We supply robotics sets to secondary schools and clubs, and teachers keep asking for a small walking humanoid that pupils can assemble, program and repair. We need a servo-driven humanoid robot kit for this, sold with its own charger and software.

1. Sixteen driven axes across two arms and two legs. It must walk, dance, stand and kick on one foot, and get up unaided after a fall.
2. It lifts 50 g in each hand.
3. Pupils will hold a limb while it moves. Every joint, and whatever carries it, must take 1.67 N m without lasting damage.
4. Standing straight with its arms down, it must fit a school locker shelf 410 mm high, 210 mm wide and 135 mm deep. Mass is 2 kg at most.
5. One hour of lesson use on a charge, at an average of 20 W.
6. It charges from our stock wall charger: 12.6 V, 1 A, with a 5.5 x 2.1 mm plug.
7. Programs load over the schools' micro-B USB cables while the robot stands. The plug body measures 10.6 x 8.5 mm.
8. It plays music from microSD cards that pupils can change by hand.
9. One switch cuts power to all drives.
10. A teacher with a screwdriver can change the battery, or any one drive, without taking other joints apart.
11. Use is indoors and dry, on tables and classroom floors.
12. We expect to sell 1,000 a year. Aim for a cost of 320 euros per kit, with all tooling paid off in the first year.

**Design reasoning**

**Weight on one foot**

The hard case is one leg carrying everything. I budget 1.7 kg for the robot and 0.1 kg for full hands, so one foot bears 1.8 x 9.81 = 17.7 N. In a deep dip the shin, 60 mm between its axes, leans about 49 degrees and puts the knee 45 mm ahead of the ankle. That asks 17.7 x 0.045 = 0.80 N m of the knee. Hip roll works nearly as hard when the free leg swings out; I estimate up to 0.75 N m, still to be tested.

A small geared servo should not hold much more than half its stall torque for long. A 1 N m servo would give 0.5 and fail at the knee. A 2.5 N m servo would exceed the brief's 1.67 N m whenever a pupil holds a limb. I take a bus servo that stalls at 1.67 N m and count on 0.84 N m. All sixteen axes get the same one, so there is one spare to stock. It weighs 57 g, which makes 912 g of drives. The arms are easy: 50 g at 168 mm from the shoulder roll axis is 0.08 N m, and the arm's two servos add about 0.05.

To stand on one foot, the body must move 32 mm sideways, from the middle to above an ankle. The leg measures 209 mm from ankle roll to hip roll, so a lean of 9 degrees does it. The ankle allows 24 degrees outward. Each sole reaches 50 mm outward but only 25.7 mm inward. A symmetrical sole of the same 76 mm width would overlap its neighbour by 12 mm, because the hips are 64 mm apart. That costs a left and a right sole, and I accept it.

**Two axes close together, and a knee that folds**

Hip and ankle each need a roll and a pitch axis. Two U-shaped forks back to back would put them 46 mm apart. One cross-shaped bracket, with two cheeks up and two down, does it in 45 mm. Length doesn't decide this; the cross saves one piece, four screws and four nuts at each of four places. A 16 mm hole in its web passes the lead.

Getting up means bringing the feet under the body, so I want 135 degrees of knee bend. With the hip pitch and knee servos tail to tail in two holders, the thigh would be 74 mm long, and the shin's fork would meet the knee servo's case at about 127 degrees. Instead one guard holds both servos, with the knee servo tilted 66 degrees. The axes come 59 mm apart, and at full bend the fork stands square to the case.

The hip roll servos could hang in holders under a box-shaped torso. That adds two brackets and about 7 mm of height. The torso needs a front and a rear wall anyway, so I set the walls 40 mm apart, the depth of a servo case, and screw the servos between them.

Most joints carry a bracket on both sides: a horn on the driven spline, and an idler running on a 6 mm stub at the servo's rear. At shoulder pitch the rear faces into the torso, so that joint hangs on its output alone. There I use a turned aluminium horn. The other fourteen are glass-filled nylon.

**Sheet or moulds**

The cost aim settles the brackets. There are twelve bracket and cover shapes. If a simple mould costs 4,000 euros, moulding them all would put 48 euros on each of the first 1,000 kits. Laser-cut and bent 5052-H32 aluminium needs no such tooling, so the frame is sheet, painted white. I pay for moulds only where the form or quantity earns them: helmet, visor, head base, horn and idler. The same fork serves six places, the holder four, and one hand fits both arms.

Most limb brackets are 1.52 mm thick; the thigh guard and covers are 1.21 mm. The forks need more. With lips like the holder's, a fork would narrow to 12.5 mm beside its bend, and a stalled servo twists that neck. If one neck took all 1.67 N m, the shear stress in 1.9 mm sheet would be 1,670 x 3.27 / (12.5 x 1.9²) = 121 MPa, against a yield of about 110. The idler's cheek turns freely and takes up to half only where the held limb cannot twist, so I don't count on it. The forks therefore have no lips and keep their full 22 mm: 1,670 x 3.16 / (22 x 1.9²) = 66 MPa. The same torque sideways bends the flat web at its screws with 1,670 / 55.3 x 22.7 x 6 / (17.6 x 1.9²) = 65 MPa, against a yield of about 190 in bending. In 1.52 mm sheet the neck would see 103 MPa and twist nearly twice as far, so I choose 1.9 mm and put the neck on the test list. The cross bracket's neck is also 22 mm wide, but its web widens inward. It sees 103 MPa at worst, only 6% below the typical yield. Sheet at the lowest yield that ASTM B209 allows, 160 MPa, gives way in shear at about 92, so the cross bracket must go to 1.9 mm too.

**Sixteen drives on small plugs**

A servo draws 0.86 A at half stall and 1.7 A at stall. One chain down a leg would put five servos, 4.3 A, through a first plug that bears 2 A. I use eight feeds of two servos each, at 1.7 A, each with an electronic fuse. Two stalled servos draw 3.4 A, and a self-resetting fuse would only be sure to open at 3.5 A. The electronic one opens above 2 A, after a delay still to be found by test.

All drives together draw 13.7 A at half stall and 27.2 A at stall. A slide switch cannot carry that, so it works two transistors behind a 30 A fuse.

The pack is 11.1 V and 2 Ah, or 22.2 Wh. It lies on foam in front of the torso's front wall, under two straps. A limiter on the controller guards it from a wrong charger. The controller stands on the rear wall with its charging socket, switch and card slot facing up. The card stands 3.2 mm above the board, beside the helmet. The USB socket looks out of a corner cut at 20 degrees, so that the plug passes outside the left hip. A 5 W speaker sits inside the back cover.

The ankle feeds run behind thigh and shin in clips, and the leads loop at the joints. At full travel some have only 3 mm to spare, and the holes in the cross brackets have bare edges. Plastic edging must line the holes and the cut corners that the thigh feeds pass at the hips. It takes 0.6 mm from the leads' way, so their loops must be laid anew with it. Then both need a wear test.

**Building it and getting back in**

The battery is strapped to the bare front wall first, while both sides of the strap slots are free. The hip servos and the rear wall follow. The top, with head and shoulder servos, goes on as one unit, then the controller. The yoke comes with its fabric loop already sewn through it. Legs are built from the sole upward; covers and arms come last.

Horn and idler are fast before a bracket goes on. The idler slides back 0.4 mm to let the bracket pass, and its screws then draw it out to the cheek. Later, a limb joint opens by the screws in its two cheeks while the others stay together. For the battery, only the chest plate comes off, by four screws, with the shoulders turned a quarter to reach the upper two.

**Against the brief**

- Sixteen axes: met. Walking, dancing, kicking and getting up: to be tested.
- 50 g in each hand: the shoulder has the torque. The hands are rigid and can only scoop a load up, so lifting, and the one-leg case with full hands, are to be tested.
- 1.67 N m at every joint: to be tested. By the sums above, the fork stays below its yield at stall; the cross bracket is sure to do so only once it is thickened. Holder, guard, hand, soles, horns and the torso's sheet parts still need their sums.
- Size: met, at 368 x 183 x 118 mm against 410 x 210 x 135. Mass: met, at 1.7 kg against 2 kg.
- One hour at 20 W: to be proven by a run. The full pack's rating gives 22.2 / 20 = 1.1 hours. Charging through a diode would end at 4.1 V a cell and leave an estimated 58 minutes, so a transistor takes the diode's place and fills the cells to nearly 4.2 V.
- Charger, music card and USB: met. The charging socket fits the 5.5 x 2.1 mm plug, fingers get 3.2 mm of the card, and the 10.6 mm wide USB plug clears the hip's cheek by 1.9 mm.
- One switch for all drives: met. There are no brakes, so the robot goes limp and must be held. A fabric loop stands 40 mm high on the yoke, on the switch's side, so that the hand that cuts the power holds the robot.
- Service: met for the battery and the twelve limb drives. A hip roll drive slides out downward after its own joint and four case screws are undone: the walls' notches, 23 mm wide and open below, let its 10 mm bosses pass. The walls hold it closely, so that pull is to be tried. Missed for the shoulder pitch pair: the torso opens without parting a joint, but the shoulder roll servo hides the screws between arm and horn. Each arm must come off its horn with the shoulder roll joint still closed, in a mount still to be worked out.
- Indoor, dry use: met; the joints have no seals.
- 1,000 a year: suits laser, brake and five moulds.
- 320 euros: not costed, which must be done before release. At 4,000 euros each, the five moulds take 20 euros of every first-year kit. Untooled sheet, shared brackets and a single servo type serve it.

**Bare edges, thin necks, hidden screws**

The model that follows still lacks three changes: the edging in the cross brackets, with the leads laid anew, 1.9 mm sheet for those brackets, and an arm mount that opens at the shoulder horn. All three hold up its release: the edging for the pupils' safety, the sheet and the mount for the brief.

design.py (build123d, millimetres) builds the pieces and their assembly, and ends with product, the parts list, where each made piece names the folder of its shop programs. Its other words: bodies: what moves as one, the first standing still; joins: how the copies of a body hold; joints: a tree, each at 0 in the pose drawn; flexible: thin and springy; cables: drawn only; order: each copy with the way it comes from, and how far; show: about six seconds of the product at work; yearly: how many are made in a year; spec: the ratings, loads, sizes and flows of such a product; drives: what moves each axis; tools: tool points with their payload; balances: it walks, flies, swims or balances. Part 1 of 2:

FILE: design.py
"""Sixteen-axis educational biped: bus servos in white aluminium brackets. It faces -y, and its left is +x."""
from collections import defaultdict
from functools import cache
from math import atan2, cos, degrees, radians, sin, tan

from build123d import *


# Sheet; every bend has an inside radius of one thickness
SHEET, THIN, RELIEF = 1.52, 1.21, 1.6
FORK_T = 1.9  # a fork's neck carries the servo's whole torque
M2_CLEAR, M2_THREAD, PILOT, SPARE_HOLE = 2.2, 2.0, 1.6, 1.8
M2_CLOSE = 2.1  # drilled in a jig, 2.04 when painted: these screws hold a servo's case like dowels, not by friction
M2_LOOSE, SHEET_GAP = 2.4, 0.4  # where a bend lies between one screw and the next, or between two pieces
CLINCH_HOLE, CLINCH_SHANK, CLINCH_HEAD, CLINCH_H = 3.6, 0.8, 4.1, 1.65  # miniature clinch nut PEM U-M2

# Servo: z along the shaft toward the horn, x toward the tail
SERVO_L, SERVO_W, SERVO_H, SERVO_NOSE = 39.82, 20.09, 51.1, 10
FACE, BOSS_D, BOSS_H, STUB_D = 20, 10, 1.8, 6
MOUNT_X, BOLT_R = 20, 7
PORT_X, PORT_Z, LABEL_DEPTH = 3, -12.5, 0.2
SPLINE_TEETH, SPLINE_D, SPLINE_ROOT = 25, 5.9, 5.3  # 25T servo spline
HORN_D, HORN_T, IDLER_PLAY, LEAD_IN = 20, 4.5, 0.3, 0.4
HORN_BORE, HORN_GRIP, INDEX_W, INDEX_DEPTH = 3.2, 0.04, 1.6, 0.7  # a moulded horn is pressed onto its spline
SPLINE_PLAY, CHIP_GROOVE_D, CHIP_GROOVE_W = 0.02, 6.2, 0.5  # the metal horn slides onto its spline, and its broach runs out in a groove
FORK_CLEAR = 0.4  # the idler slides back to its boss by this much while a fork goes on, and its screws then draw it out to the cheek
CASE_CLEAR = 0.15  # on each side, between a case and the bracket that wraps it; the case's chamfers lead it in
HORN_FACE, CASE_WALL = FACE + BOSS_H + FORK_CLEAR + HORN_T, FACE + CASE_CLEAR
SHAFT_END, SHAFT_THREAD = SERVO_H / 2, 7
STUB_HEAD = 7.5, 0.8  # the idler's screw has a flat head, so that a fork slides over it
SHAFT_SINK = HORN_FACE - SHAFT_END
MOUNT = {"tail": (MOUNT_X + BOLT_R, 0), "+": (MOUNT_X, BOLT_R), "-": (MOUNT_X, -BOLT_R), "nose": (MOUNT_X - BOLT_R, 0),
         "tail+": (MOUNT_X + BOLT_R, BOLT_R), "tail-": (MOUNT_X + BOLT_R, -BOLT_R), "nose+": (MOUNT_X - BOLT_R, BOLT_R), "nose-": (MOUNT_X - BOLT_R, -BOLT_R)}
THREE_SCREWS, TAIL_CORNERS = [MOUNT[k] for k in ("tail", "+", "-")], [MOUNT[k] for k in ("tail+", "tail-")]

# Limb brackets
CHEEK_W, CHEEK_HOLE, FORK_H = 22, 8, 23
HOLDER_W, HOLDER_H = 21, 37
HOLDER_LIP = HOLDER_H - SERVO_L + SERVO_NOSE  # the servo's tail seats on the two lips
LINK_L = FORK_H + HOLDER_H
CROSS_L, CROSS_HOLE, TIE_HOLE, TIE_PITCH, TIE_AT = 45, 16, 3.4, 8, 15.4
KNEE_BACK, KNEE_DOWN, KNEE_TILT = 20.8, 55, 66  # the knee servo's corner seats on the guard's web, as does the hip servo's flank
GUARD_TOP, GUARD_END, GUARD_HEEL = 17, 54, 47
THIGH_LEAD = degrees(atan2(KNEE_BACK, KNEE_DOWN))
GUARD_WEB, HAND_WEB = SERVO_W / 2 + 0.05, SERVO_W / 2 + CASE_CLEAR  # in the hand the case's chamfers seat in the two bends

# Hand: lengths from the elbow
HAND_TOP, HAND_HEEL, HAND_KNUCKLE, HAND_W = 22.5, 78.5, 86.7, 41
FINGER_L, FINGER_BEND, TIP_L, TIP_BEND, TIP_IN, TIP_AT = 22.5, 38, 7.5, 45, 10, 108
SLOT_W, SLOT_PITCH, SLOT_START, TIP_BAR = 5.5, 11.5, 7, 3.5
HAND_SIDE = [(-9.5, -HAND_TOP, 1.5), (-9.5, -36.5, 2), (5, -50, 2), (5, -66, 3), (-12.5, -80.5, 4), (-7, -88, 4)]
HAND_WINDOW = [(-6.8, 55.5), (6.8, 55.5), (7.5, 68.5), (0, 75), (-7.5, 68.5)]
KNUCKLE_HOLE, KNUCKLE_PITCH, KNUCKLE_AT, WRIST_HOLE, WRIST_AT = 3.4, 7.7, 82, 3, 41

# Sole: x outward from the ankle roll axis
ANKLE_Z, PAD_T = 14, 1
SOLE_Z = PAD_T - ANKLE_Z
SOLE_IN, SOLE_OUT, TOE_IN, TOE_OUT = -25.7, 50, -6, 30.5
TOE, RIM_FRONT, RIM_REAR, HEEL = -55.5, -47, 56, 62.5
RIM_H, RIM_EAR_H, RIM_RAMP, RIM_EAR = 9, 11, 13, 10
RIM_SLOT_L, RIM_SLOT_W, RIM_SLOT_AT, RIM_SLOT_H = 8, 2, 14.5, 7.3
TAB_IN, TAB_OUT, TAB_TOP, RIB_OUT, RIB_HALF, RIB_H = 10.5, 30, 3, 37.5, 19, 5.5
RIB_IN = -SERVO_NOSE - CASE_CLEAR - 2 * SHEET  # the servo's nose stops on this rib
SEAT_IN, SEAT_OUT, SEAT_Y, SEAT_BEND = 4, 8.5, 15, 15  # two tongues on which the servo lies

# Torso: origin midway between the hip roll axes
HIP_X, SHOULDER_Z, TORSO_TOP, TORSO_X, SIDE_BOTTOM = 32, 73, 91, 50, 34.5
PLATE_Y = FACE + SHEET
SHOULDER_X = TORSO_X - FACE + HORN_FACE + FORK_H
PELVIS_BOTTOM, PELVIS_X, PELVIS_HOLE = -9, 20, (9.8, -1.6)
EAR_TIP, HORN_NOTCH, NOTCH_W, NOTCH_TOP = (40.5, 5.5), 11.5, 5, 21.5
TOP_SCREW, TOP_TAB_IN, TOP_TAB_END = (44, 13.5), 24, SERVO_W / 2 + SHEET_GAP
COVER_SCREW_Y, COVER_SCREW_Z, WING_BOTTOM, WING_TOP, WING_END = 28, (45, 84), 37, 88, 32
BRACKET_SCREW, BRACKET_BOTTOM, BRACKET_BAR, BRACKET_END = (15, 83), 42.5, (78.5, 87.5), 19
WINDOW_W, WINDOW_H, WINDOW_R, EDGING_T, EDGING_LIP = 40, 10, 4, 0.6, 1.5
COVER_TOP = 90.7
CHEST_Y, CHEST_X, CHEST_FACET, CHEST_TIP, CHEST_CORNER = 44.5, 40, 36, 17, 31
COLLAR_X, COLLAR_Z = 22.5, 82.7
PULSE_W, PULSE_Z, PULSE = 1.3, 63, [(-30.5, 0), (-6.3, 0), (-3.2, 11.5), (3.2, -11.5), (6.3, 0), (30.5, 0)]
COVER_Y, COVER_X, COVER_FACET, COVER_CORNER, COVER_HEM, COVER_LIP = 55, 43, 45, 28, (28, 21), 12.5
SPEAKER_Z, SPEAKER_W, SPEAKER_PITCH, SPEAKER_FLANGE, SPEAKER_DEPTH = 62, 40, 32, 2.5, 16
BATTERY_W, BATTERY_T, BATTERY_H, BATTERY_Z, FOAM_T = 76, 17.5, 48, 56, 1  # 2.3 stay free before the straps for the pack to swell
STRAP_X, STRAP_W, STRAP_T, STRAP_SLOT, STRAP_LAP = 30, 12, 1, 2, 18
LOOP_X, LOOP_SPAN, LOOP_H = 35, 14, 40  # on the main switch's side of the yoke: a hand holds the limp robot by this loop
PACK_Y, PACK_LEAD_X, COUPLING = -PLATE_Y - FOAM_T - BATTERY_T / 2, -22, (-3, -34, 25)  # the pack's plug hangs under it, where fingers reach it from below
BATTERY_BOTTOM = BATTERY_Z - BATTERY_H / 2
WINDOW_Z = BATTERY_BOTTOM - WINDOW_H / 2

# Head: origin on the yoke's top
WALL, DRAFT, CREASE_R = 2, 1, 2
HEAD_X, HEAD_REAR, BROW, CHIN, NOSE_X, CHEEK_ANGLE, CHEEK_R = 24, 38, -28.2, -26.9, 8.5, 53, 25
HEAD_RIM, HEAD_TOP, CROWN_X, ROOF_SLOPE = 5.5, 54, 8, 25
CROWN = [(BROW, 40.5), (-24.8, 45.8), (16, HEAD_TOP), (24, HEAD_TOP), (HEAD_REAR, 50.5)]
NAPE = [(8, HEAD_RIM), (27.5, 9.5), (HEAD_REAR, 32.5)]
VISOR_LOW, VISOR_HIGH, VISOR_T = 18.3, 30.5, 1.2
VISOR_WINDOW = [(-32, VISOR_LOW), (-12.3, VISOR_LOW), (-5.7, 28.4), (-12.1, 37), (-20.6, 36.3), (-24.3, VISOR_HIGH), (-32, VISOR_HIGH)]
EAR_Y, EAR_Z, EAR_D, EAR_H, EAR_DISH = 9.5, 29, 18.5, 1.5, 13
SEAMS = [[(HEAD_REAR + 1, 32.8), (8, 39.3)], [(-19, VISOR_LOW + 0.5), (-20.7, 12), (-18, HEAD_RIM - 0.5)]]
NECK_W, NECK_FRONT, NECK_REAR = 35, -14.5, 21.5
NECK_SCREWS = [(-3.5, -9), (3.5, -9), (0, 9)]  # driven into the bare yoke; a 7 mm driver still passes between the shoulder servos
NECK_PEGS, PEG_D, PEG_H, PEG_HOLE = [(-11, 4), (11, 4)], 2.8, 1.4, 3
NAPE_NOTCH_W, NAPE_NOTCH_Z = 7, 13  # for the head's lead
LAND_X, LAND_Z = 21.2, 29.2  # between the side walls, the helmet's rear wall ends in a flat land 0.9 wide
TOWER, TOWER_TOP, TOWER_SEAT = (10, 13.5), 41, 1.5
EYE_X, EYE_Y, EYE_Z, EYE_POST = 6, -22.6, 27.5, (11, -3.5)
SLIT_X, SLIT_W, SLIT_H = 6.8, 6, 2  # the eyes shine through open slits of the dark visor
PCB_T, LED_RISE = 1.6, 2
EYE_BOARD_Z = EYE_Z - LED_RISE - PCB_T
EYE_BOARD = [(-9.5, -18), (9.5, -18), (15, -10), (15, 8), (-15, 8), (-15, -10)]

# Controller: x toward the robot's right, y up
BOARD_W, BOARD_H, BOARD_Z, STANDOFF_H, STANDOFF_THREAD = 90, 60, 61, 5, 4
BOARD_HOLES = [(side * x, y) for x, y in ((39.5, -18.5), (41, 9.5)) for side in (-1, 1)]
BUS_PORTS = {"torso": (6, 1), "arm": (15.1, 1), "leg": (27.2, 2)}  # on each side: the place of a port, and the number of its feeds
SPEAKER_PORT, HEAD_PORT, JACK_X, SWITCH_X, USB_X, CARD_X = 39.5, -9, 35, 21, -39.8, -35.5
USB_TURN, USB_CORNER = 20, 7.5  # the USB micro-B socket looks out of a cut corner, so that its plug passes outside the left hip's cheek
JACK_PROUD, JACK_L, SWITCH_D, USB_SOCKET = 1, 14.4, 4.4, (7.5, 5, 2.6)
CARD_W, CARD_L, CARD_T = 11, 15, 0.8  # microSD; it stands beside the helmet, 3.2 over the board's edge
CARD_SOCKET, CARD_PROUD, CARD_INSET = (12, 11.4, 1.4), 4, 0.8
# Connectors: pitch, socket length and height, plug thickness, length and depth in the socket
PH, PLUG_GRIP = (2, 7.6, 4.8, 3.4, 6.85, 4.5), 0.04  # JST PH
XT_W, XT_T, XT_PITCH, XT_GRIP, XT_DEPTH, XT_WALL = 10.2, 5.2, 5, 7, 5.5, 0.6  # Amass XT30U
LEAD_D, TIE_W, TIE_T, CLIP_W, CLIP_L, CLIP_T = 1.3, 2.5, 0.9, 8, 8, 0.8
YOKE_CLIP, CLIP_Z, CLIP_X = (15, 42), -4.5, {"hip pitch": 9, "knee": 2, "ankle pitch": 20}  # where clips stick: in the yoke's side (y, z), and on these servos' rear flanks
# The controller's holes for the battery lead and the legs of charging socket and switch
POWER_Y, POWER_PITCH, JACK_Y, SWITCH_Y = -10.5, 6, BOARD_H / 2 + JACK_PROUD - JACK_L + 0.7, (BOARD_H - SWITCH_D) / 2
LEG_HOLES = {1.7: [(side * POWER_PITCH / 2, POWER_Y) for side in (-1, 1)], 1.6: [(JACK_X + x, JACK_Y + y) for x, y in ((0, 0), (0, 6), (-4.7, 3))],
             1.5: [(SWITCH_X + side * 4.1, SWITCH_Y) for side in (-1, 1)]}

# Angles from the straight stance: outward, forward, knee bent and toes up are positive. Hip pitch is that of the line from hip to knee; the guard stands 21 further forward.
# The ranges are the controller's limits: hip pitch forward and ankle roll outward end just before the brackets meet
RANGE = {"shoulder pitch": (-120, 120), "shoulder roll": (-5, 180), "elbow": (-100, 100), "hip roll": (-20, 70),
         "hip pitch": (-70, 86), "knee": (-10, 135), "ankle pitch": (-70, 70), "ankle roll": (-40, 24)}
POSE = {"right": dict(zip(RANGE, (0, 145, 57, 10, -3, 0, 8, 14))), "left": dict(zip(RANGE, (2, 158.5, 57, 15, 81.5, 129, 45, 2)))}
SIDES = {"right": -1, "left": 1}
STALL_NM, SPEED, VOLTS = 1.67, 300, 11.1
RATED_NM, STALL_AMPS, FEED_SERVOS = 0.84, 1.7, 2  # half of the stall torque, one servo's draw at stall, and the servos on one feed
UP, DOWN = (Align.CENTER, Align.CENTER, Align.MIN), (Align.CENTER, Align.CENTER, Align.MAX)


def outline(points):
    """A face through corners (x, y) or (x, y, radius)."""
    with BuildSketch() as sketch:
        Polygon(*[p[:2] for p in points], align=None)
        for x, y, radius in (p for p in points if len(p) == 3):
            fillet(sketch.vertices().sort_by_distance((x, y, 0))[0], radius)
    return sketch.sketch


def both_sides(half):
    """The corners of an outline's +x half, and back along their mirror image."""
    return half + [(-p[0], *p[1:]) for p in half[::-1] if p[0]]


def stroke(points, width):
    """A slot with round ends along a broken line."""
    with BuildSketch() as sketch:
        for a, b in zip(points, points[1:]):
            SlotCenterPoint((Vector(a) + Vector(b)) / 2, b, width)
    return sketch.sketch


def bend(wall, start, end, angle=90, t=SHEET):
    """Adds a bend to the left of a wall's edge, toward the wall's +z if positive, and gives the plane of the flange."""
    root = wall.from_local_coords(start)
    edge = wall.from_local_coords(end) - root
    along, up = edge.normalized(), wall.z_dir
    centre = root + up * (2 * t if angle > 0 else -t)
    section = Face(Wire.make_polygon([root, root + edge, root + edge + up * t, root + up * t]))
    revolve(section, Axis(centre, along if angle > 0 else -along), abs(angle))
    turn = Axis((0, 0, 0), along)
    return Plane(centre + (root - centre).rotate(turn, angle), x_dir=along, z_dir=up.rotate(turn, angle))


def horn_holes(clock=0):
    with BuildSketch() as sketch:
        Circle(CHEEK_HOLE / 2)
        with PolarLocations(BOLT_R, 4, clock):
            Circle(M2_CLEAR / 2)
    return sketch.sketch


def cheek(width, reach):
    """A round-ended cheek that stands on the x axis, with the horn's holes at reach."""
    with BuildSketch() as sketch:
        Rectangle(width, reach, align=Align.MIN)
        with Locations((width / 2, reach)):
            Circle(width / 2)
            add(horn_holes(), mode=Mode.SUBTRACT)
    return sketch.sketch


def u_bracket(web_x, pivot_x, inside, width, lip, t):
    """Two cheeks across z on a web at web_x, which two lips stiffen unless lip is 0."""
    web = Plane((web_x, 0, 0), x_dir=(0, 0, 1), z_dir=(-1, 0, 0))
    end, edge = inside - t, width / 2 - (2 * t if lip else 0)
    with BuildPart() as bracket:
        with BuildSketch(web):
            Rectangle(2 * end, 2 * edge)
            if lip:
                with GridLocations(2 * end - t, 2 * edge, 2, 2):
                    Circle(t / 2, mode=Mode.SUBTRACT)
            add(horn_holes(45), mode=Mode.SUBTRACT)
        extrude(amount=t)
        for side in (-1, 1):
            with BuildSketch(bend(web, (side * end, side * width / 2), (side * end, -side * width / 2), t=t)):
                add(cheek(width, web_x - pivot_x - 2 * t))
            extrude(amount=t)
            if lip:
                with BuildSketch(bend(web, (-side * (end - t), side * edge), (side * (end - t), side * edge), t=t)):
                    Rectangle(2 * (end - t), lip - 2 * t, align=Align.MIN)
                extrude(amount=t)
    return bracket.part


def make_fork():
    """It has no lips, for their notches would narrow its neck."""
    return u_bracket(FORK_H, 0, HORN_FACE, CHEEK_W, 0, FORK_T)


def make_servo_holder():
    return u_bracket(HOLDER_H, MOUNT_X, CASE_WALL, HOLDER_W, HOLDER_LIP, SHEET)


def make_cross_bracket():
    """Hip and ankle: two cheeks up across y, two down across x, and a hole for the lead."""
    web, end, half = Plane.XY.offset(-SHEET / 2), HORN_FACE - SHEET, CHEEK_W / 2
    reach = CROSS_L / 2 - 1.5 * SHEET
    with BuildPart() as cross:
        with BuildSketch(web):
            Rectangle(2 * end, 2 * end)
            with GridLocations(2 * end, 2 * end, 2, 2):
                Circle(end - half, mode=Mode.SUBTRACT)
            Circle(CROSS_HOLE / 2, mode=Mode.SUBTRACT)
        extrude(amount=SHEET)
        for heading, angle in ((0, 90), (90, -90), (180, 90), (270, -90)):
            with BuildSketch(bend(web.rotated((0, 0, heading)), (-half, end), (half, end), angle)):
                add(cheek(CHEEK_W, reach))
                with Locations((half, reach - TIE_AT)), GridLocations(TIE_PITCH, 0, 2, 1):
                    Circle(TIE_HOLE / 2, mode=Mode.SUBTRACT)
            extrude(amount=SHEET)
    return cross.part


def on_knee_servo(x, y):
    """A point of the knee servo's face as (y, z) of the thigh."""
    tilt = radians(KNEE_TILT)
    return KNEE_BACK - x * sin(tilt) + y * cos(tilt), -KNEE_DOWN + x * cos(tilt) + y * sin(tilt)


GUARD_SCREWS = [(y, -x) for x, y in THREE_SCREWS] + [on_knee_servo(*MOUNT[k]) for k in ("tail", "+")]
GUARD_SPARES = [(y, -x) for x, y in TAIL_CORNERS] + [on_knee_servo(*at) for at in TAIL_CORNERS]


def make_thigh_guard():
    """Joins the hip pitch servo to the knee servo; origin on the hip pitch axis."""
    web, edge, root = Plane.XZ.offset(GUARD_WEB), CASE_WALL - THIN, THIN - GUARD_WEB
    with BuildPart() as guard:
        with BuildSketch(web):
            add(outline([(0, -GUARD_TOP), (0, -GUARD_END), (edge, -GUARD_END), (edge, -GUARD_TOP)]))
        extrude(amount=THIN)
        bend(web, (edge, -GUARD_TOP), (edge, -GUARD_END), -90, THIN)
        with BuildSketch(Plane.YZ.offset(CASE_WALL)):
            add(outline([(root, -GUARD_TOP), (root, -GUARD_END), (SERVO_W / 2, -GUARD_HEEL, 2), (SERVO_W / 2, -GUARD_TOP, 1.5)]))
            with Locations(GUARD_SCREWS):
                Circle(M2_CLOSE / 2, mode=Mode.SUBTRACT)
            with Locations(GUARD_SPARES):
                Circle(SPARE_HOLE / 2, mode=Mode.SUBTRACT)
        extrude(amount=THIN)
        mirror(about=Plane.YZ)
    return guard.part


def make_hand():
    """A channel with a thumb on each flange, so that one piece serves both arms; origin on the elbow axis."""
    web = Plane((HAND_WEB + SHEET, 0, 0), x_dir=(0, 1, 0), z_dir=(-1, 0, 0))
    edge, root, half = CASE_WALL - SHEET, HAND_WEB - SHEET, HAND_W / 2
    slots = [half + k * SLOT_PITCH for k in (-1, 0, 1)]
    bars = [0, *(x + side * SLOT_W / 2 for x in slots for side in (-1, 1)), HAND_W]
    with BuildPart() as hand:
        bend(web, (edge, HAND_HEEL), (edge, HAND_TOP))
        with BuildSketch(Plane.XZ.offset(-CASE_WALL - SHEET)):
            add(outline([(root, -HAND_TOP), *HAND_SIDE, (root, -HAND_HEEL)]))
            with Locations([(y, -x) for x, y in (MOUNT["tail"], *TAIL_CORNERS)]):
                Circle(M2_CLOSE / 2, mode=Mode.SUBTRACT)
        extrude(amount=SHEET)
        mirror(about=Plane.XZ)
        with BuildSketch(web):
            notch, palm = edge - RELIEF / 2, HAND_HEEL + RELIEF
            add(outline(both_sides([(edge, HAND_TOP), (edge, HAND_HEEL), (notch, HAND_HEEL, 0.7), (notch, palm, 0.7), (half, palm, 1), (half, HAND_KNUCKLE)])))
            add(outline([(*p, 0.6) for p in HAND_WINDOW]), mode=Mode.SUBTRACT)
            with Locations((0, WRIST_AT)):
                Circle(WRIST_HOLE / 2, mode=Mode.SUBTRACT)
            with Locations((0, KNUCKLE_AT)), GridLocations(KNUCKLE_PITCH, 0, 3, 1):
                Circle(KNUCKLE_HOLE / 2, mode=Mode.SUBTRACT)
        extrude(amount=SHEET)
        fingers = bend(web, (-half, HAND_KNUCKLE), (half, HAND_KNUCKLE), FINGER_BEND)
        with BuildSketch(fingers):
            Rectangle(HAND_W, FINGER_L, align=Align.MIN)
            with Locations([(x, FINGER_L) for x in slots]):
                RectangleRounded(SLOT_W, 2 * (FINGER_L - SLOT_START), 0.6, mode=Mode.SUBTRACT)
        extrude(amount=SHEET)
        tips = [bend(fingers, (a, FINGER_L), (b, FINGER_L), TIP_BEND) for a, b in zip(bars[::2], bars[1::2])]
        with BuildSketch(tips[0]):
            add(outline([(0, 0), (HAND_W, 0), (HAND_W, TIP_L, 1.5), (0, TIP_L, 1.5)]))
            with Locations([(x, 0) for x in slots]):
                RectangleRounded(SLOT_W, 2 * (TIP_L - TIP_BAR), 0.6, mode=Mode.SUBTRACT)
        extrude(amount=SHEET)
    return hand.part


SOLE_EDGES = SOLE_IN + 2 * SHEET, SOLE_OUT - 2 * SHEET
SOLE_OUTLINE = [(SOLE_EDGES[0], RIM_REAR), (SOLE_EDGES[0], RIM_FRONT), (TOE_IN, TOE, 4), (TOE_OUT, TOE, 4),
                (SOLE_EDGES[1], RIM_FRONT), (SOLE_EDGES[1], RIM_REAR), (TOE_OUT, HEEL, 4), (TOE_IN, HEEL, 4)]
SOLE_SCREWS = [MOUNT["tail"], MOUNT["-"]]


def make_left_sole():
    """Two tabs bent up out of the window hold the ankle roll servo; origin on its axis."""
    floor, root, length = Plane.XY.offset(SOLE_Z), CASE_WALL + 2 * SHEET, RIM_REAR - RIM_FRONT
    seat = (-SERVO_W / 2 - SOLE_Z - SHEET * (2 - cos(radians(SEAT_BEND)))) / sin(radians(SEAT_BEND))
    rim, ear, step = RIM_H - 2 * SHEET, RIM_EAR_H - 2 * SHEET, RIM_RAMP + RIM_EAR
    rim_half = [(length / 2, 0), (length / 2 - RIM_RAMP, ear, 2), (length / 2 - step, ear, 1), (length / 2 - step - 2, rim, 1)]
    with BuildPart() as sole:
        with BuildSketch(floor):
            add(outline(SOLE_OUTLINE))
            with Locations(((RIB_IN + RIB_OUT) / 2, 0)):
                RectangleRounded(RIB_OUT - RIB_IN + RELIEF, 2 * root + RELIEF, 1, mode=Mode.SUBTRACT)
            with Locations([((TAB_IN + TAB_OUT) / 2, side * (root + RELIEF / 2)) for side in (-1, 1)]):
                Rectangle(TAB_OUT - TAB_IN, RELIEF)
            with Locations((RIB_IN - RELIEF / 2, 0), (RIB_OUT + RELIEF / 2, 0)):
                Rectangle(RELIEF, 2 * RIB_HALF)
            with Locations([((SEAT_IN + SEAT_OUT) / 2, side * (SEAT_Y + root + RELIEF) / 2) for side in (-1, 1)]):
                Rectangle(SEAT_OUT - SEAT_IN, root + RELIEF - SEAT_Y)
        extrude(amount=SHEET)
        for start, end in (((SOLE_EDGES[0], RIM_FRONT), (SOLE_EDGES[0], RIM_REAR)), ((SOLE_EDGES[1], RIM_REAR), (SOLE_EDGES[1], RIM_FRONT))):
            with BuildSketch(bend(floor, start, end)), Locations((length / 2, 0)):
                add(outline(both_sides(rim_half)))
                if start[0] > 0:
                    with Locations([(side * (length / 2 - RIM_SLOT_AT), RIM_SLOT_H - 2 * SHEET) for side in (-1, 1)]):
                        SlotOverall(RIM_SLOT_L, RIM_SLOT_W, mode=Mode.SUBTRACT)
            extrude(amount=SHEET)
        for x, side in ((RIB_IN, 1), (RIB_OUT, -1)):
            with BuildSketch(bend(floor, (x, side * RIB_HALF), (x, -side * RIB_HALF))):
                Rectangle(2 * RIB_HALF, RIB_H - 2 * SHEET, align=Align.MIN)
            extrude(amount=SHEET)
        for start, end in (((SEAT_IN, -SEAT_Y), (SEAT_OUT, -SEAT_Y)), ((SEAT_OUT, SEAT_Y), (SEAT_IN, SEAT_Y))):
            with BuildSketch(bend(floor, start, end, SEAT_BEND)):
                Rectangle(SEAT_OUT - SEAT_IN, seat, align=Align.MIN)
            extrude(amount=SHEET)
        bend(floor, (TAB_IN, -root), (TAB_OUT, -root))
        bend(floor, (TAB_OUT, root), (TAB_IN, root))
        with BuildSketch(Plane.XZ.offset(CASE_WALL), Plane.XZ.offset(-CASE_WALL - SHEET)):
            add(outline([(TAB_IN, SOLE_Z + 2 * SHEET), (TAB_OUT, SOLE_Z + 2 * SHEET), (TAB_OUT, TAB_TOP, 1.5), (TAB_IN, TAB_TOP, 1.5)]))
            with Locations(SOLE_SCREWS):
                Circle(M2_CLOSE / 2, mode=Mode.SUBTRACT)
            with Locations(MOUNT["tail-"], MOUNT["nose-"]):
                Circle(SPARE_HOLE / 2, mode=Mode.SUBTRACT)
        extrude(amount=SHEET)
    return sole.part


def make_right_sole():
    with BuildPart() as sole:
        add(make_left_sole())
        mirror(about=Plane.YZ, mode=Mode.REPLACE)
    return sole.part


PAD_OUTLINE = [(SOLE_IN + 1, RIM_REAR - 0.5, 1), (SOLE_IN + 1, RIM_FRONT + 1, 1), (TOE_IN, TOE, 4), (TOE_OUT, TOE, 4),
               (SOLE_OUT - 1, RIM_FRONT + 1, 1), (SOLE_OUT - 1, RIM_REAR - 0.5, 1), (TOE_OUT, HEEL, 4), (TOE_IN, HEEL, 4)]


def make_sole_pad():
    """Turned over, it fits the other foot."""
    with BuildPart() as pad:
        extrude(outline(PAD_OUTLINE), PAD_T, dir=(0, 0, 1))
    return pad.part


def make_yoke():
    """Top and sides of the torso; the shoulder servos look out through its sides."""
    top, edge = Plane.XY.offset(TORSO_TOP - SHEET), TORSO_X - SHEET
    with BuildPart() as yoke:
        bend(top, (edge, PLATE_Y), (edge, -PLATE_Y), -90)
        with BuildSketch(Plane.YZ.offset(TORSO_X)):
            add(outline(both_sides([(PLATE_Y, SIDE_BOTTOM, 1), (PLATE_Y, TORSO_TOP - 2 * SHEET)])))
            with Locations((0, SHOULDER_Z)):
                Circle(BOSS_D / 2 + 0.25, mode=Mode.SUBTRACT)
            with Locations((0, SHOULDER_Z - MOUNT["tail"][0])):
                Circle(M2_CLEAR / 2, mode=Mode.SUBTRACT)
        extrude(amount=SHEET)
        mirror(about=Plane.YZ)
        with BuildSketch(top):
            Rectangle(2 * edge, 2 * PLATE_Y)
            with GridLocations(2 * TOP_SCREW[0], 2 * TOP_SCREW[1], 2, 2):
                Circle(M2_LOOSE / 2, mode=Mode.SUBTRACT)
            with Locations(NECK_SCREWS):
                Circle(M2_CLEAR / 2, mode=Mode.SUBTRACT)
            with Locations(NECK_PEGS):
                Circle(PEG_HOLE / 2, mode=Mode.SUBTRACT)
            with Locations((-LOOP_X, 0)), GridLocations(0, LOOP_SPAN + STRAP_SLOT, 1, 2):
                SlotCenterToCenter(STRAP_W + 1, STRAP_SLOT, mode=Mode.SUBTRACT)  # for the holding loop
        extrude(amount=SHEET)
    return yoke.part


TWO_SCREWS = THREE_SCREWS[1:]
HIP_SCREWS = [(HIP_X + y, x) for x, y in TWO_SCREWS]
HIP_SPARES = [(HIP_X + MOUNT[k][1], MOUNT[k][0]) for k in ("nose+", "nose-", "tail+")]


def lead_window(more=0):
    with BuildSketch() as sketch:
        RectangleRounded(WINDOW_W + 2 * more, WINDOW_H + 2 * more, WINDOW_R + more)
    return sketch.sketch


def make_body_plate():
    """Front and rear wall of the torso, which clamp the hip roll servos between them."""
    wall, edge, root = Plane.XZ.offset(FACE), TORSO_X - 2 * SHEET, TORSO_TOP - 3 * SHEET
    notch, collar = edge - RELIEF / 2, TOP_TAB_IN - RELIEF
    with BuildPart() as plate:
        with BuildSketch(wall):
            add(outline([(0, PELVIS_BOTTOM), (PELVIS_X, PELVIS_BOTTOM, 1.5), (HIP_X - HORN_NOTCH + 1, 0), (HIP_X, 0), EAR_TIP, (TORSO_X - SHEET_GAP, WING_BOTTOM - 2, 1),
                         (notch, WING_BOTTOM - 2), (notch, WING_BOTTOM), (edge, WING_BOTTOM), (edge, root), (TOP_TAB_IN, root), (TOP_TAB_IN, root - RELIEF / 2),
                         (collar, root - RELIEF / 2), (collar, TORSO_TOP - SHEET - SHEET_GAP), (0, TORSO_TOP - SHEET - SHEET_GAP)]))
            with Locations((HIP_X, 0)):
                Circle(HORN_NOTCH, mode=Mode.SUBTRACT)
                RectangleRounded(NOTCH_W, 2 * NOTCH_TOP, 0.8, mode=Mode.SUBTRACT)
            with Locations(HIP_SCREWS):
                Circle(M2_CLOSE / 2, mode=Mode.SUBTRACT)
            with Locations(PELVIS_HOLE, *[(x, BOARD_Z + y) for x, y in BOARD_HOLES if x > 0]):
                Circle(M2_CLEAR / 2, mode=Mode.SUBTRACT)
            with Locations(BRACKET_SCREW):
                Circle(M2_LOOSE / 2, mode=Mode.SUBTRACT)
            with Locations(HIP_SPARES):
                Circle(SPARE_HOLE / 2, mode=Mode.SUBTRACT)
            with Locations((0, WINDOW_Z)):
                add(lead_window(), mode=Mode.SUBTRACT)
            with Locations((STRAP_X, BATTERY_Z)), GridLocations(0, BATTERY_H + STRAP_SLOT, 1, 2):
                SlotCenterToCenter(STRAP_W + 1, STRAP_SLOT, mode=Mode.SUBTRACT)  # for a battery strap
        extrude(amount=SHEET)
        bend(wall, (edge, root - RELIEF), (edge, WING_BOTTOM))
        with BuildSketch(Plane.YZ.offset(TORSO_X - SHEET)):
            start = -PLATE_Y - SHEET
            add(outline([(start, WING_BOTTOM), (start, WING_TOP, 1), (-WING_END, WING_TOP, 1.5), (-WING_END, WING_BOTTOM, 1.5)]))
            with Locations([(-COVER_SCREW_Y, z) for z in COVER_SCREW_Z]):
                Circle(CLINCH_HOLE / 2, mode=Mode.SUBTRACT)
        extrude(amount=SHEET)
        bend(wall, (TOP_TAB_IN, root), (edge, root), -90)
        with BuildSketch(Plane.XY.offset(TORSO_TOP - 2 * SHEET)):
            add(outline([(TOP_TAB_IN, SHEET - FACE), (edge, SHEET - FACE), (edge, -TOP_TAB_END, 1.5), (TOP_TAB_IN, -TOP_TAB_END, 1.5)]))
            with Locations((TOP_SCREW[0], -TOP_SCREW[1])):
                Circle(CLINCH_HOLE / 2, mode=Mode.SUBTRACT)
        extrude(amount=SHEET)
        mirror(about=Plane.YZ)
    return plate.part


BRACKET_X = TORSO_X - 2 * FACE - THIN


def make_servo_bracket():
    """Ties a shoulder servo's inner face to both body plates."""
    web, edge, (low, high) = Plane.YZ.offset(BRACKET_X), FACE - 2 * THIN, BRACKET_BAR
    with BuildPart() as bracket:
        bend(web, (edge, high), (edge, low), 90, THIN)
        with BuildSketch(Plane.XZ.offset(-FACE)):
            start = BRACKET_X + 2 * THIN
            add(outline([(start, low), (BRACKET_END, low, 1.5), (BRACKET_END, high, 1.5), (start, high)]))
            with Locations(BRACKET_SCREW):
                Circle(CLINCH_HOLE / 2, mode=Mode.SUBTRACT)
        extrude(amount=THIN)
        mirror(about=Plane.XZ)
        with BuildSketch(web):
            add(outline(both_sides([(HOLDER_W / 2, BRACKET_BOTTOM, 3), (HOLDER_W / 2, low, 2), (edge, low), (edge, high)])))
            with Locations((0, SHOULDER_Z)):
                Circle(BOSS_D / 2 + 0.25, mode=Mode.SUBTRACT)
            with Locations([(y, SHOULDER_Z - x) for x, y in THREE_SCREWS]):
                Circle(M2_CLEAR / 2, mode=Mode.SUBTRACT)
        extrude(amount=THIN)
    return bracket.part


def setback(angle):
    return 2 * THIN * tan(radians(angle / 2))


LID_ROOT, FACET_TOP = COVER_TOP - 2 * THIN, COVER_TOP - THIN - SHEET_GAP


def cover_sides(depth, half, angle, corner):
    """Adds a cover's slanted facet and its wing on the -x side."""
    slant = (TORSO_X + THIN - half) / cos(radians(angle))
    flat, edge = slant - setback(angle) - setback(90 - angle), setback(angle) - half
    wing_start = depth - slant * sin(radians(angle)) - setback(90 - angle)
    wing_l, rise, top = wing_start - PLATE_Y - SHEET_GAP, SIDE_BOTTOM - corner, FACET_TOP - corner
    facet = bend(Plane.XZ.offset(depth - THIN), (edge, corner), (edge, LID_ROOT - RELIEF), -angle, THIN)
    extrude(facet * outline([(0, 0), (top, 0), (top, flat), (rise, flat)]), THIN)
    with BuildSketch(bend(facet, (rise, flat), (top, flat), angle - 90, THIN)) as wing:
        add(outline([(0, 0), (top - rise, 0), (top - rise, wing_l, 1), (0, wing_l, 1)]))
        with Locations([(z - SIDE_BOTTOM, wing_start - COVER_SCREW_Y) for z in COVER_SCREW_Z]):
            Circle(M2_LOOSE / 2, mode=Mode.SUBTRACT)
    extrude(wing.sketch, THIN)


def make_chest_plate():
    front, edge = Plane.XZ.offset(CHEST_Y - THIN), CHEST_X - setback(CHEST_FACET)
    side, slope, lid_y, rear = TORSO_X + THIN, tan(radians(CHEST_FACET)), 2 * THIN - CHEST_Y, -PLATE_Y - SHEET_GAP
    with BuildPart() as chest:
        cover_sides(CHEST_Y, CHEST_X, CHEST_FACET, CHEST_CORNER)
        bend(front, (-edge, LID_ROOT), (-COLLAR_X, LID_ROOT), -90, THIN)
        with BuildSketch(Plane.XY.offset(COVER_TOP - THIN)):
            add(outline([(-COLLAR_X, lid_y), (-COLLAR_X, rear, 1), (-side, rear, 1), (-side, (side - CHEST_X) * slope - CHEST_Y, 2), (-CHEST_X - 2 * THIN / slope, lid_y)]))
        extrude(amount=THIN)
        mirror(about=Plane.YZ)
        with BuildSketch(front):
            add(outline(both_sides([(0, CHEST_TIP, 3), (edge, CHEST_CORNER), (edge, LID_ROOT), (COLLAR_X, LID_ROOT), (COLLAR_X, LID_ROOT - 0.6), (0, COLLAR_Z, 3)])))
            with Locations((0, PULSE_Z)):
                add(stroke(PULSE, PULSE_W), mode=Mode.SUBTRACT)
        extrude(amount=THIN)
    return chest.part


def make_back_cover():
    """Built facing -y like the chest plate, and turned round on the robot."""
    face, edge = Plane.XZ.offset(COVER_Y - THIN), COVER_X - setback(COVER_FACET)
    with BuildPart() as cover:
        cover_sides(COVER_Y, COVER_X, COVER_FACET, COVER_CORNER)
        mirror(about=Plane.YZ)
        with BuildSketch(face):
            add(outline(both_sides([(*COVER_HEM, 3), (edge, COVER_CORNER), (edge, LID_ROOT)])))
            with Locations((0, SPEAKER_Z)):  # grille and speaker screws
                for row, length in enumerate((16, 26, 31, 33, 31, 26, 16), -3):
                    with Locations((0, 4.2 * row)):
                        SlotOverall(length, 2, mode=Mode.SUBTRACT)
                with GridLocations(SPEAKER_PITCH, SPEAKER_PITCH, 2, 2):
                    Circle(M2_CLEAR / 2, mode=Mode.SUBTRACT)
        extrude(amount=THIN)
        lip = COVER_LIP - 2 * THIN
        with BuildSketch(bend(face, (-edge, LID_ROOT), (edge, LID_ROOT), -90, THIN)), Locations((edge, 0)):
            add(outline(both_sides([(edge, 0), (edge, lip, 2)])))
            with Locations((0, lip - 4)), GridLocations(40, 0, 2, 1):
                SlotOverall(26, 3, mode=Mode.SUBTRACT)  # vents
        extrude(amount=THIN)
    return cover.part


FOAM_X, FOAM_Y = BATTERY_W / 2 + 1, BATTERY_H / 2  # the pad covers the pack's whole back, and its notch meets the window's edging
FOAM_OUTLINE = both_sides([(WINDOW_W / 2 - 2, EDGING_LIP - FOAM_Y), (WINDOW_W / 2 + 1, -FOAM_Y), (FOAM_X, -FOAM_Y, 1), (FOAM_X, FOAM_Y, 1)])


def make_battery_pad():
    with BuildPart() as pad:
        extrude(outline(FOAM_OUTLINE), FOAM_T, dir=(0, 0, 1))
    return pad.part


def spline(grip=0):
    """The corners of the 25 teeth."""
    return [tuple(Vector(((SPLINE_D, SPLINE_ROOT)[k % 2] - grip) / 2, 0).rotate(Axis.Z, k * 180 / SPLINE_TEETH))[:2] for k in range(2 * SPLINE_TEETH)]


def disc():
    """The body of horn and idler: the cheek slides over its chamfer onto z = 0, and the underside is cored between the screw holes.
    The notch marks the horn's zero, and a blade in it holds the idler's holes under those of the cheek."""
    with BuildPart() as body:
        with BuildSketch(Plane.XZ):
            add(outline([(0, 0), (0, -HORN_T), (HORN_D / 2 - HORN_T * tan(radians(DRAFT)), -HORN_T), (HORN_D / 2, -LEAD_IN), (HORN_D / 2 - LEAD_IN, 0)]))
        revolve(axis=Axis.Z)
        with PolarLocations(BOLT_R, 4):
            Hole(PILOT / 2, HORN_T)
        with BuildSketch(Plane.XY.offset(-HORN_T)), PolarLocations(BOLT_R - 0.3, 4, 45):
            SlotOverall(6.2, 3.6, rotation=90)
        extrude(amount=HORN_T - 1.7, taper=2 * DRAFT, mode=Mode.SUBTRACT)
        with BuildSketch(Plane.XY.offset(-HORN_T)), Locations((0, HORN_D / 2)):
            Rectangle(INDEX_W, 2 * INDEX_DEPTH)
        extrude(amount=HORN_T, taper=DRAFT, mode=Mode.SUBTRACT)
    return body.part


def splined(blank, grip):
    with BuildPart() as horn:
        add(blank)
        Hole(HORN_BORE / 2)
        with BuildSketch(Plane.XY.offset(-HORN_T)):
            add(outline(spline(grip)))
        extrude(amount=HORN_T - SHAFT_SINK, mode=Mode.SUBTRACT)
        with Locations((0, 0, -HORN_T)):
            Cone(SPLINE_D / 2 + LEAD_IN, SPLINE_D / 2 - LEAD_IN, 2 * LEAD_IN, align=UP, mode=Mode.SUBTRACT)
    return horn.part


def make_horn():
    return splined(disc(), HORN_GRIP)


def make_shoulder_horn():
    """Of metal: the shoulder pitch axis has no idler, so the arm's whole tilting moment passes through this hub.
    Its screw clamps the socket's floor to the shaft's end."""
    with BuildPart() as blank:
        Cylinder(HORN_D / 2, HORN_T, align=DOWN)
        chamfer(blank.edges().filter_by(GeomType.CIRCLE), LEAD_IN)
        with PolarLocations(BOLT_R, 4):
            Hole(M2_THREAD / 2)
    with BuildPart() as horn:
        add(splined(blank.part, -SPLINE_PLAY))
        with Locations((0, 0, -SHAFT_SINK)):
            Cylinder(CHIP_GROOVE_D / 2, CHIP_GROOVE_W, align=DOWN, mode=Mode.SUBTRACT)
    return horn.part


def make_idler():
    """Runs on the servo's rear stub. It floats between the boss and the screw's flat head, and so takes up the clearance and scatter of a fork's width."""
    bore = (STUB_D + IDLER_PLAY) / 2
    with BuildPart() as idler:
        add(disc())
        CounterBoreHole(bore, CHEEK_HOLE / 2, SHAFT_SINK + IDLER_PLAY)
        with Locations((0, 0, -HORN_T)):
            Cone(bore + LEAD_IN, bore - LEAD_IN, 2 * LEAD_IN, align=UP, mode=Mode.SUBTRACT)
    return idler.part


def head_plan(inset, z):
    """The helmet's outline from above, drawn in by inset."""
    slope, x = tan(radians(CHEEK_ANGLE)), HEAD_X - inset
    cheek_y = lambda at: CHIN + (at - NOSE_X) * slope + inset / cos(radians(CHEEK_ANGLE))
    front = CHIN + inset if inset > 1 else BROW - 1
    nose = NOSE_X + (front - cheek_y(NOSE_X)) / slope
    rear = HEAD_REAR - inset if inset > 1 else HEAD_REAR + 1
    return Pos(0, 0, z) * outline(both_sides([(nose, front), (x, cheek_y(x), CHEEK_R - inset), (x, rear)]))


def creases(half):
    """The sharp edges of a half helmet, apart from those of its bottom and its middle plane."""
    def turn(edge):
        a, b = (face.normal_at(edge @ 0.5) for face in half.faces() if edge in face.edges())
        return a.get_angle(b)

    return [edge for edge in half.edges() if min(edge.center().X, edge.center().Z) > 1 and turn(edge) > 20]


def head_room(inset):
    """All that lies deeper in the helmet than inset."""
    lean, drop = tan(radians(DRAFT)), tan(radians(ROOF_SLOPE))
    sections = []
    for x in (0, CROWN_X - inset / 4, HEAD_X + 3):
        sink = x * lean + max(x - CROWN_X + inset / 4, 0) * drop + inset * 1.1
        if inset > 1:
            top = [(BROW - 5, 36.5), (CHIN, CROWN[1][1] - 0.5), *CROWN[2:4], (HEAD_REAR + 5, 49.2)]
            side = [(BROW - 5, -5), (HEAD_REAR + 5, -5), *[(y, z - sink) for y, z in top[::-1]]]
        else:
            front = [(BROW, VISOR_HIGH - 3), (CHIN, VISOR_LOW + 3), (CHIN, -5)]
            side = [(y + (x * lean + inset) * (1 if y < 0 else -1), z) for y, z in [*front, (HEAD_REAR, -5), *[(y, z - sink) for y, z in CROWN[::-1]]]]
        sections.append(Plane.YZ.offset(x) * outline(side))
    with BuildPart() as half:
        loft(sections, ruled=True)
        loft([head_plan(inset + (z - HEAD_RIM) * lean * (1 if inset > 1 else 0.5), z) for z in (0, HEAD_TOP + 1)], ruled=True, mode=Mode.INTERSECT)
        if inset > 1:
            fillet([edge for edge in creases(half.part) if edge.center().Y > BROW / 2 and edge.center().X > CROWN_X], WALL / 2)
        else:
            fillet(creases(half.part), CREASE_R - inset)
    return half.part


def under_helmet(reach):
    """What lies below the helmet's rim and nape, out to reach."""
    with BuildPart() as below:
        with BuildSketch(Plane.YZ):
            add(outline([(-reach, HEAD_RIM), (-reach, -reach), (reach, -reach), (reach, NAPE[-1][1]), *NAPE[::-1]]))
        extrude(amount=reach, both=True)
    return below.part


@cache
def helmet_inside():
    """The hollow of the helmet, less its two screw bosses, and the room under the rear wall's land."""
    with BuildPart() as inside:
        add(head_room(WALL))
        with BuildSketch(Plane.XZ.offset(-HEAD_REAR)):
            add(outline([(0, LAND_Z), (0, NAPE[1][1]), (LAND_X + (LAND_Z - NAPE[1][1]) * tan(radians(DRAFT)), NAPE[1][1]), (LAND_X, LAND_Z)]))
        extrude(amount=2 * WALL)
        with Locations((*TOWER, TOWER_TOP)):
            Cone(2, 2.2, HEAD_TOP - TOWER_TOP, align=UP, mode=Mode.SUBTRACT)
            Cone(PILOT / 2 + 0.05, PILOT / 2 - 0.05, 9, align=UP)
        mirror(about=Plane.YZ)
    return inside.part


@cache
def helmet_outside():
    ear = Plane.YZ.offset(HEAD_X - 1).shift_origin((HEAD_X - 1, EAR_Y, EAR_Z))
    with BuildPart() as seams:
        with BuildSketch(Plane.YZ.offset(NOSE_X)):
            for line in SEAMS:
                add(stroke(line, 0.7))
        extrude(amount=HEAD_X)
        add(head_room(0.3), mode=Mode.SUBTRACT)
    with BuildPart() as shell:
        add(head_room(0))
        add(seams.part, mode=Mode.SUBTRACT)
        with Locations(ear):
            Cone(EAR_D / 2 + 0.3, EAR_D / 2 - 0.5, EAR_H + 1, align=UP)
        with Locations(ear.offset(1)):
            Cone(EAR_DISH / 2 - 2, EAR_DISH / 2, EAR_H, align=UP, mode=Mode.SUBTRACT)
        with Locations(ear.offset(0.8)), Locations((0, -2)):
            Wedge(EAR_DISH - 1, 1, 1.4, 0.2, 0.2, EAR_DISH - 1.2, 1.2, rotation=(90, 0, 0), align=(Align.CENTER, Align.MIN, Align.CENTER))
        with BuildSketch(Plane.YZ):
            add(outline(VISOR_WINDOW))
        extrude(amount=HEAD_X + 2, taper=-DRAFT, mode=Mode.SUBTRACT)
        mirror(about=Plane.YZ)
    return shell.part


def make_helmet():
    with BuildPart() as helmet:
        add(helmet_outside())
        add(helmet_inside(), mode=Mode.SUBTRACT)
        add(under_helmet(60), mode=Mode.SUBTRACT)
    return helmet.part


VISOR_BOTTOM, VISOR_TOP, VISOR_END = VISOR_LOW - 3, 39, -3.5


def visor_face(wall, z):
    return head_plan(wall + (z - HEAD_RIM) * tan(radians(DRAFT)), z)


def make_visor():
    """Lies against the inside of the helmet, behind its window."""
    with BuildPart() as visor:
        loft([visor_face(WALL, z) for z in (VISOR_BOTTOM, VISOR_TOP)], ruled=True)
        loft([visor_face(WALL + VISOR_T, z) for z in (VISOR_BOTTOM, VISOR_TOP)], ruled=True, mode=Mode.SUBTRACT)
        with BuildSketch(Plane.YZ):
            add(outline([(BROW, VISOR_BOTTOM + 1), (VISOR_END, VISOR_BOTTOM + 0.5), (VISOR_END, VISOR_TOP - 0.5), (BROW, VISOR_TOP - 1)]))
        extrude(amount=HEAD_X, both=True, mode=Mode.INTERSECT)
        with BuildSketch(Plane.XZ), Locations((-SLIT_X, EYE_Z), (SLIT_X, EYE_Z)):
            SlotOverall(SLIT_W, SLIT_H)
        extrude(amount=-BROW, mode=Mode.SUBTRACT)
    return visor.part


BASE_WALL, NECK_ROOT_R = 1.6, 0.5
FLOOR_FRONT = CHIN + WALL + 1.2  # the floor stands back from the chin, to leave room for its gate's vestige
NAPE_PLATE = [(FLOOR_FRONT, HEAD_RIM), (NAPE[1][0] - 3, HEAD_RIM), (NAPE[2][0] - 2.8, NAPE[2][1] - 3)]


def neck_plan(inset, z):
    with BuildSketch(Plane.XY.offset(z)) as sketch, Locations((0, (NECK_FRONT + NECK_REAR) / 2)):
        RectangleRounded(NECK_W - 2 * inset, NECK_REAR - NECK_FRONT - 2 * inset, 7 - inset)
    return sketch.sketch


def make_head_base():
    """Neck, floor and nape of the head; the eye board and the helmet stand on its hollow posts."""
    floor, (_, heel, nape) = HEAD_RIM + BASE_WALL, NAPE
    upper = [(nape[0] - 4.6, nape[1] - 3), (heel[0] - 4.1, floor, BASE_WALL / 2), (FLOOR_FRONT + BASE_WALL * tan(radians(DRAFT)), floor)]
    with BuildPart() as base:
        with BuildSketch(Plane.YZ):
            add(outline(NAPE_PLATE + upper))
        extrude(amount=HEAD_X, both=True)
        loft([visor_face(WALL + 0.3, z) for z in (0, nape[1])], ruled=True, mode=Mode.INTERSECT)
        loft([neck_plan(0.3, 0), neck_plan(0, HEAD_RIM)])
        loft([neck_plan(BASE_WALL + 0.3, BASE_WALL), neck_plan(BASE_WALL, floor)], mode=Mode.SUBTRACT)
        level = lambda z: base.faces().filter_by(Plane.XY).filter_by_position(Axis.Z, z - 0.1, z + 0.1)[0]
        fillet(level(BASE_WALL).edges(), BASE_WALL / 2)  # the neck's inside corners
        fillet(level(HEAD_RIM).inner_wires()[0].edges(), NECK_ROOT_R)
        fillet(level(floor).inner_wires()[0].edges(), BASE_WALL)
        with Locations([(*at, BASE_WALL) for at in NECK_SCREWS]):
            Cone(2.3, 2.1, 5.5, align=UP)
            Hole(PILOT / 2)
        for side in (-1, 1):
            with Locations((side * TOWER[0], TOWER[1], 0)):
                Cone(4.4, 3.6, TOWER_TOP, align=UP)
                Cone(3, 2.3, TOWER_TOP - TOWER_SEAT, align=UP, mode=Mode.SUBTRACT)
                Cylinder(M2_CLEAR / 2, TOWER_TOP, align=UP, mode=Mode.SUBTRACT)
            with Locations((side * EYE_POST[0], EYE_POST[1], 0)):
                Cone(3.5, 2.6, EYE_BOARD_Z, align=UP)
                Cone(2.1, 1.5, EYE_BOARD_Z - 5.5, align=UP, mode=Mode.SUBTRACT)
                Cylinder(PILOT / 2, EYE_BOARD_Z, align=UP, mode=Mode.SUBTRACT)
        with Locations([(*at, 0) for at in NECK_PEGS]):
            Cylinder(PEG_D / 2, PEG_H, align=DOWN)
        chamfer(base.edges().group_by(Axis.Z)[0], LEAD_IN)
        with BuildSketch(Plane.XY.offset(NAPE_NOTCH_Z)), Locations((-HEAD_PORT, nape[0] - 7)):
            Rectangle(NAPE_NOTCH_W, 14)
        extrude(amount=nape[1] - NAPE_NOTCH_Z, taper=-2 * DRAFT, mode=Mode.SUBTRACT)
    return base.part


def make_controller():
    x, y = BOARD_W / 2, BOARD_H / 2
    with BuildPart() as board:
        with BuildSketch():
            add(outline([(x, -y, 2), (x, y, 2), (-x, y, 2), (-x, USB_CORNER * tan(radians(USB_TURN)) - y, 1), (USB_CORNER - x, -y)]))
            for d, places in {M2_CLEAR: BOARD_HOLES, **LEG_HOLES}.items():
                with Locations(places):
                    Circle(d / 2, mode=Mode.SUBTRACT)
        extrude(amount=PCB_T)
    return board.part


EYE_HOLES = [(side * EYE_POST[0], EYE_POST[1]) for side in (-1, 1)]


def make_eye_board():
    with BuildPart() as board:
        with BuildSketch():
            add(outline(EYE_BOARD))
            with Locations(EYE_HOLES):
                Circle(M2_CLEAR / 2, mode=Mode.SUBTRACT)
        extrude(amount=PCB_T)
    return board.part

# Bought parts
PORTS = {"+": Plane((PORT_X, SERVO_W / 2, PORT_Z), x_dir=(-1, 0, 0), z_dir=(0, 1, 0)), "-": Plane((PORT_X, -SERVO_W / 2, PORT_Z), x_dir=(1, 0, 0), z_dir=(0, -1, 0)),
         "nose": Plane((-SERVO_NOSE, 0, PORT_Z), x_dir=(0, -1, 0), z_dir=(-1, 0, 0))}


def plug_section(ways, grip=0):
    """The rib on one side keys the plug."""
    half, t = ((ways - 1) * PH[0] + 2.6 + grip) / 2, PH[3] / 2
    return outline(both_sides([(half, -t), (half, t - 0.5), (0.6, t - 0.5), (0.6, t)]))


def make_plug(ways):
    """The socket's mouth is at z = 0, and the wires leave toward +z."""
    with BuildPart() as plug:
        with BuildSketch(Plane.XY.offset(-PH[5])):
            add(plug_section(ways, PLUG_GRIP))
        extrude(amount=PH[4])
    return plug.part


MOUTH = Plane((0, 0, PH[2] / 2), x_dir=(1, 0, 0), z_dir=(0, -1, 0))


def make_socket(ways):
    """Side entry: it stands on z = 0 with its mouth at y = 0."""
    with BuildPart() as socket:
        Box((ways - 1) * PH[0] + 3.9, PH[1], PH[2], align=(Align.CENTER, Align.MIN, Align.MIN))
        with BuildSketch(MOUTH):
            add(plug_section(ways))
        extrude(amount=-PH[5], mode=Mode.SUBTRACT)
    return socket.part


def xt_section(inset):
    """Two clipped corners key the XT30."""
    x, y, clip = XT_W / 2 - inset, XT_T / 2 - inset, 1.5 - inset / 2
    return outline([(-x, -y), (x - clip, -y), (x, clip - y), (x, y - clip), (x - clip, y), (-x, y)])


def make_battery_socket():
    """The half with the pins, on the controller's lead; its mouth is at z = 0."""
    with BuildPart() as socket:
        extrude(xt_section(0), XT_DEPTH + XT_GRIP, dir=(0, 0, -1))
        extrude(xt_section(XT_WALL), XT_DEPTH, dir=(0, 0, -1), mode=Mode.SUBTRACT)
    return socket.part


def make_battery_plug():
    with BuildPart() as plug:
        extrude(xt_section(0), XT_GRIP, dir=(0, 0, 1))
        extrude(xt_section(XT_WALL - PLUG_GRIP / 2), XT_DEPTH, dir=(0, 0, -1))
    return plug.part


CARD_AT = Pos(0, -CARD_PROUD, CARD_SOCKET[2] / 2)


def make_card():
    """Its outer end is at y = 0."""
    with BuildPart() as card:
        Box(CARD_W, CARD_L, CARD_T, align=(Align.CENTER, Align.MIN, Align.CENTER))
        fillet(card.edges().filter_by(Axis.Z), 0.8)
    return card.part


def make_card_socket():
    """It stands on z = 0 with its mouth at y = 0, and its springs pinch the card."""
    with BuildPart() as socket:
        Box(*CARD_SOCKET, align=(Align.CENTER, Align.MIN, Align.MIN))
        with Locations(CARD_AT):
            Box(CARD_W + 0.1, CARD_L, CARD_T - PLUG_GRIP, align=(Align.CENTER, Align.MIN, Align.CENTER), mode=Mode.SUBTRACT)
    return socket.part


def make_servo_case():
    middle, front, rear = (SERVO_L / 2 - SERVO_NOSE, 0), Plane.XY.offset(FACE), Plane((0, 0, -FACE), x_dir=(1, 0, 0), z_dir=(0, 0, -1))
    nose_corners = [(-BOLT_R, side * BOLT_R) for side in (-1, 1)]
    with BuildPart() as case:
        with BuildSketch(), Locations(middle):
            RectangleRounded(SERVO_L, SERVO_W, 1.5)
        extrude(amount=FACE, both=True)
        chamfer(case.edges().group_by(Axis.Z)[0] + case.edges().group_by(Axis.Z)[-1], 0.75)
        with BuildSketch(Plane.XY.offset(10), Plane.XY.offset(-16.5)), Locations(middle):  # seams of the three-part case
            Rectangle(SERVO_L + 2, SERVO_W + 2)
            RectangleRounded(SERVO_L - 0.6, SERVO_W - 0.6, 1.2, mode=Mode.SUBTRACT)
        extrude(amount=0.3, mode=Mode.SUBTRACT)
        with Locations([(middle[0], side * SERVO_W / 2, -0.5) for side in (-1, 1)]):  # label recesses
            Box(31, 2 * LABEL_DEPTH, 17, mode=Mode.SUBTRACT)
        Cylinder(BOSS_D / 2, 2 * (FACE + BOSS_H))
        Cylinder(STUB_D / 2, SHAFT_END, align=DOWN)
        with Locations(Plane.XY.offset(FACE + BOSS_H)):
            Hole(STUB_D / 2 + 0.03, 10)
        with Locations(Plane.YX.offset(SHAFT_END)):
            Hole(3 / 2, SHAFT_THREAD)
        for face, more in ((front, []), (rear, TAIL_CORNERS)):
            with Locations(face), Locations(*THREE_SCREWS, MOUNT["nose"], *more):
                Hole(PILOT / 2, 6)
        # The top case's four screws, 16 long, end in the middle case, 16 short of the rear corner holes; the rear cap has two of its own
        for face, corners in ((front, nose_corners + TAIL_CORNERS), (rear, nose_corners)):
            with Locations(face), Locations(corners):
                Hole(1.8, 1.5)
                with Locations((0, 0, -1.5)):
                    Cone(1.5, 1.1, 0.9, align=UP)
        with BuildSketch(*PORTS.values()):
            add(plug_section(3))
        extrude(amount=-PH[5], mode=Mode.SUBTRACT)
    return case.part


def make_servo_output():
    with BuildPart() as output:
        with Locations((0, 0, HORN_FACE - HORN_T)):
            Cylinder(STUB_D / 2, 10, align=DOWN)
        with BuildSketch(Plane.XY.offset(SHAFT_END)):
            add(outline(spline()))
        extrude(amount=SHAFT_SINK - HORN_T)
        with Locations((0, 0, SHAFT_END)):
            Hole(3 / 2, SHAFT_THREAD)
    return output.part


def make_screw(d, length, head_d, head_h, point=0.25):
    """Pan head with a cross recess."""
    with BuildPart() as screw:
        with BuildSketch(Plane.XZ):
            add(outline([(0, -length), (max(d / 2 - point, 0.2), -length), (d / 2, point - length), (d / 2, 0), (head_d / 2, 0), (head_d / 2, head_h, 0.55 * head_h), (0, head_h)]))
        revolve(axis=Axis.Z)
        with BuildSketch(Plane.XY.offset(head_h)):
            Rectangle(0.55 * head_d, 0.13 * head_d)
            Rectangle(0.13 * head_d, 0.55 * head_d)
        extrude(amount=-0.55 * head_h, mode=Mode.SUBTRACT)
    return screw.part


def make_nut():
    with BuildPart() as nut:
        with BuildSketch():
            RegularPolygon(2, 6, major_radius=False)
            Circle(M2_THREAD / 2, mode=Mode.SUBTRACT)
        extrude(amount=1.6)
    return nut.part


def make_clinch_nut():
    """Its head lies on the sheet at z = 0, and its shank bites into the hole."""
    with BuildPart() as nut:
        Cylinder(CLINCH_HEAD / 2, CLINCH_H, align=UP)
        Cylinder(CLINCH_HOLE / 2 + 0.02, CLINCH_SHANK, align=DOWN)
        Hole(M2_THREAD / 2)
    return nut.part


def make_edging():
    """A strip that lines the window of a body plate, whose middle plane is z = 0; its ends meet at the top."""
    with BuildPart() as edging:
        extrude(lead_window(EDGING_LIP), SHEET / 2 + EDGING_T, both=True)
        extrude(lead_window(2 * EDGING_LIP) - lead_window(), SHEET / 2, both=True, mode=Mode.SUBTRACT)
        extrude(lead_window(-EDGING_T), SHEET, both=True, mode=Mode.SUBTRACT)
        with Locations((0, WINDOW_H / 2)):
            Box(0.5, WINDOW_H, 2 * SHEET, mode=Mode.SUBTRACT)
    return edging.part


def make_standoff():
    with BuildPart() as standoff:
        with BuildSketch():
            RegularPolygon(2, 6, major_radius=False)
        extrude(amount=STANDOFF_H)
        Cylinder(M2_THREAD / 2, STANDOFF_THREAD, align=DOWN)
        with Locations((0, 0, STANDOFF_H)):
            Hole(M2_THREAD / 2, STANDOFF_THREAD)
    return standoff.part


def make_battery():
    with BuildPart() as battery:
        Box(BATTERY_W, BATTERY_T, BATTERY_H)
        fillet(battery.edges(), 1.5)
    return battery.part


def make_strap():
    """Its ends overlap on top of the pack."""
    depth = BATTERY_T + FOAM_T + SHEET
    with BuildPart() as strap:
        with BuildSketch(Plane.YZ):
            RectangleRounded(depth + 2 * STRAP_T, BATTERY_H + 2 * STRAP_T, STRAP_T)
            Rectangle(depth, BATTERY_H, mode=Mode.SUBTRACT)
            with Locations((-depth / 2, BATTERY_H / 2 + STRAP_T)):
                Rectangle(STRAP_LAP, 2 * STRAP_T, align=Align.MIN)
        extrude(amount=STRAP_W / 2, both=True)
    return strap.part
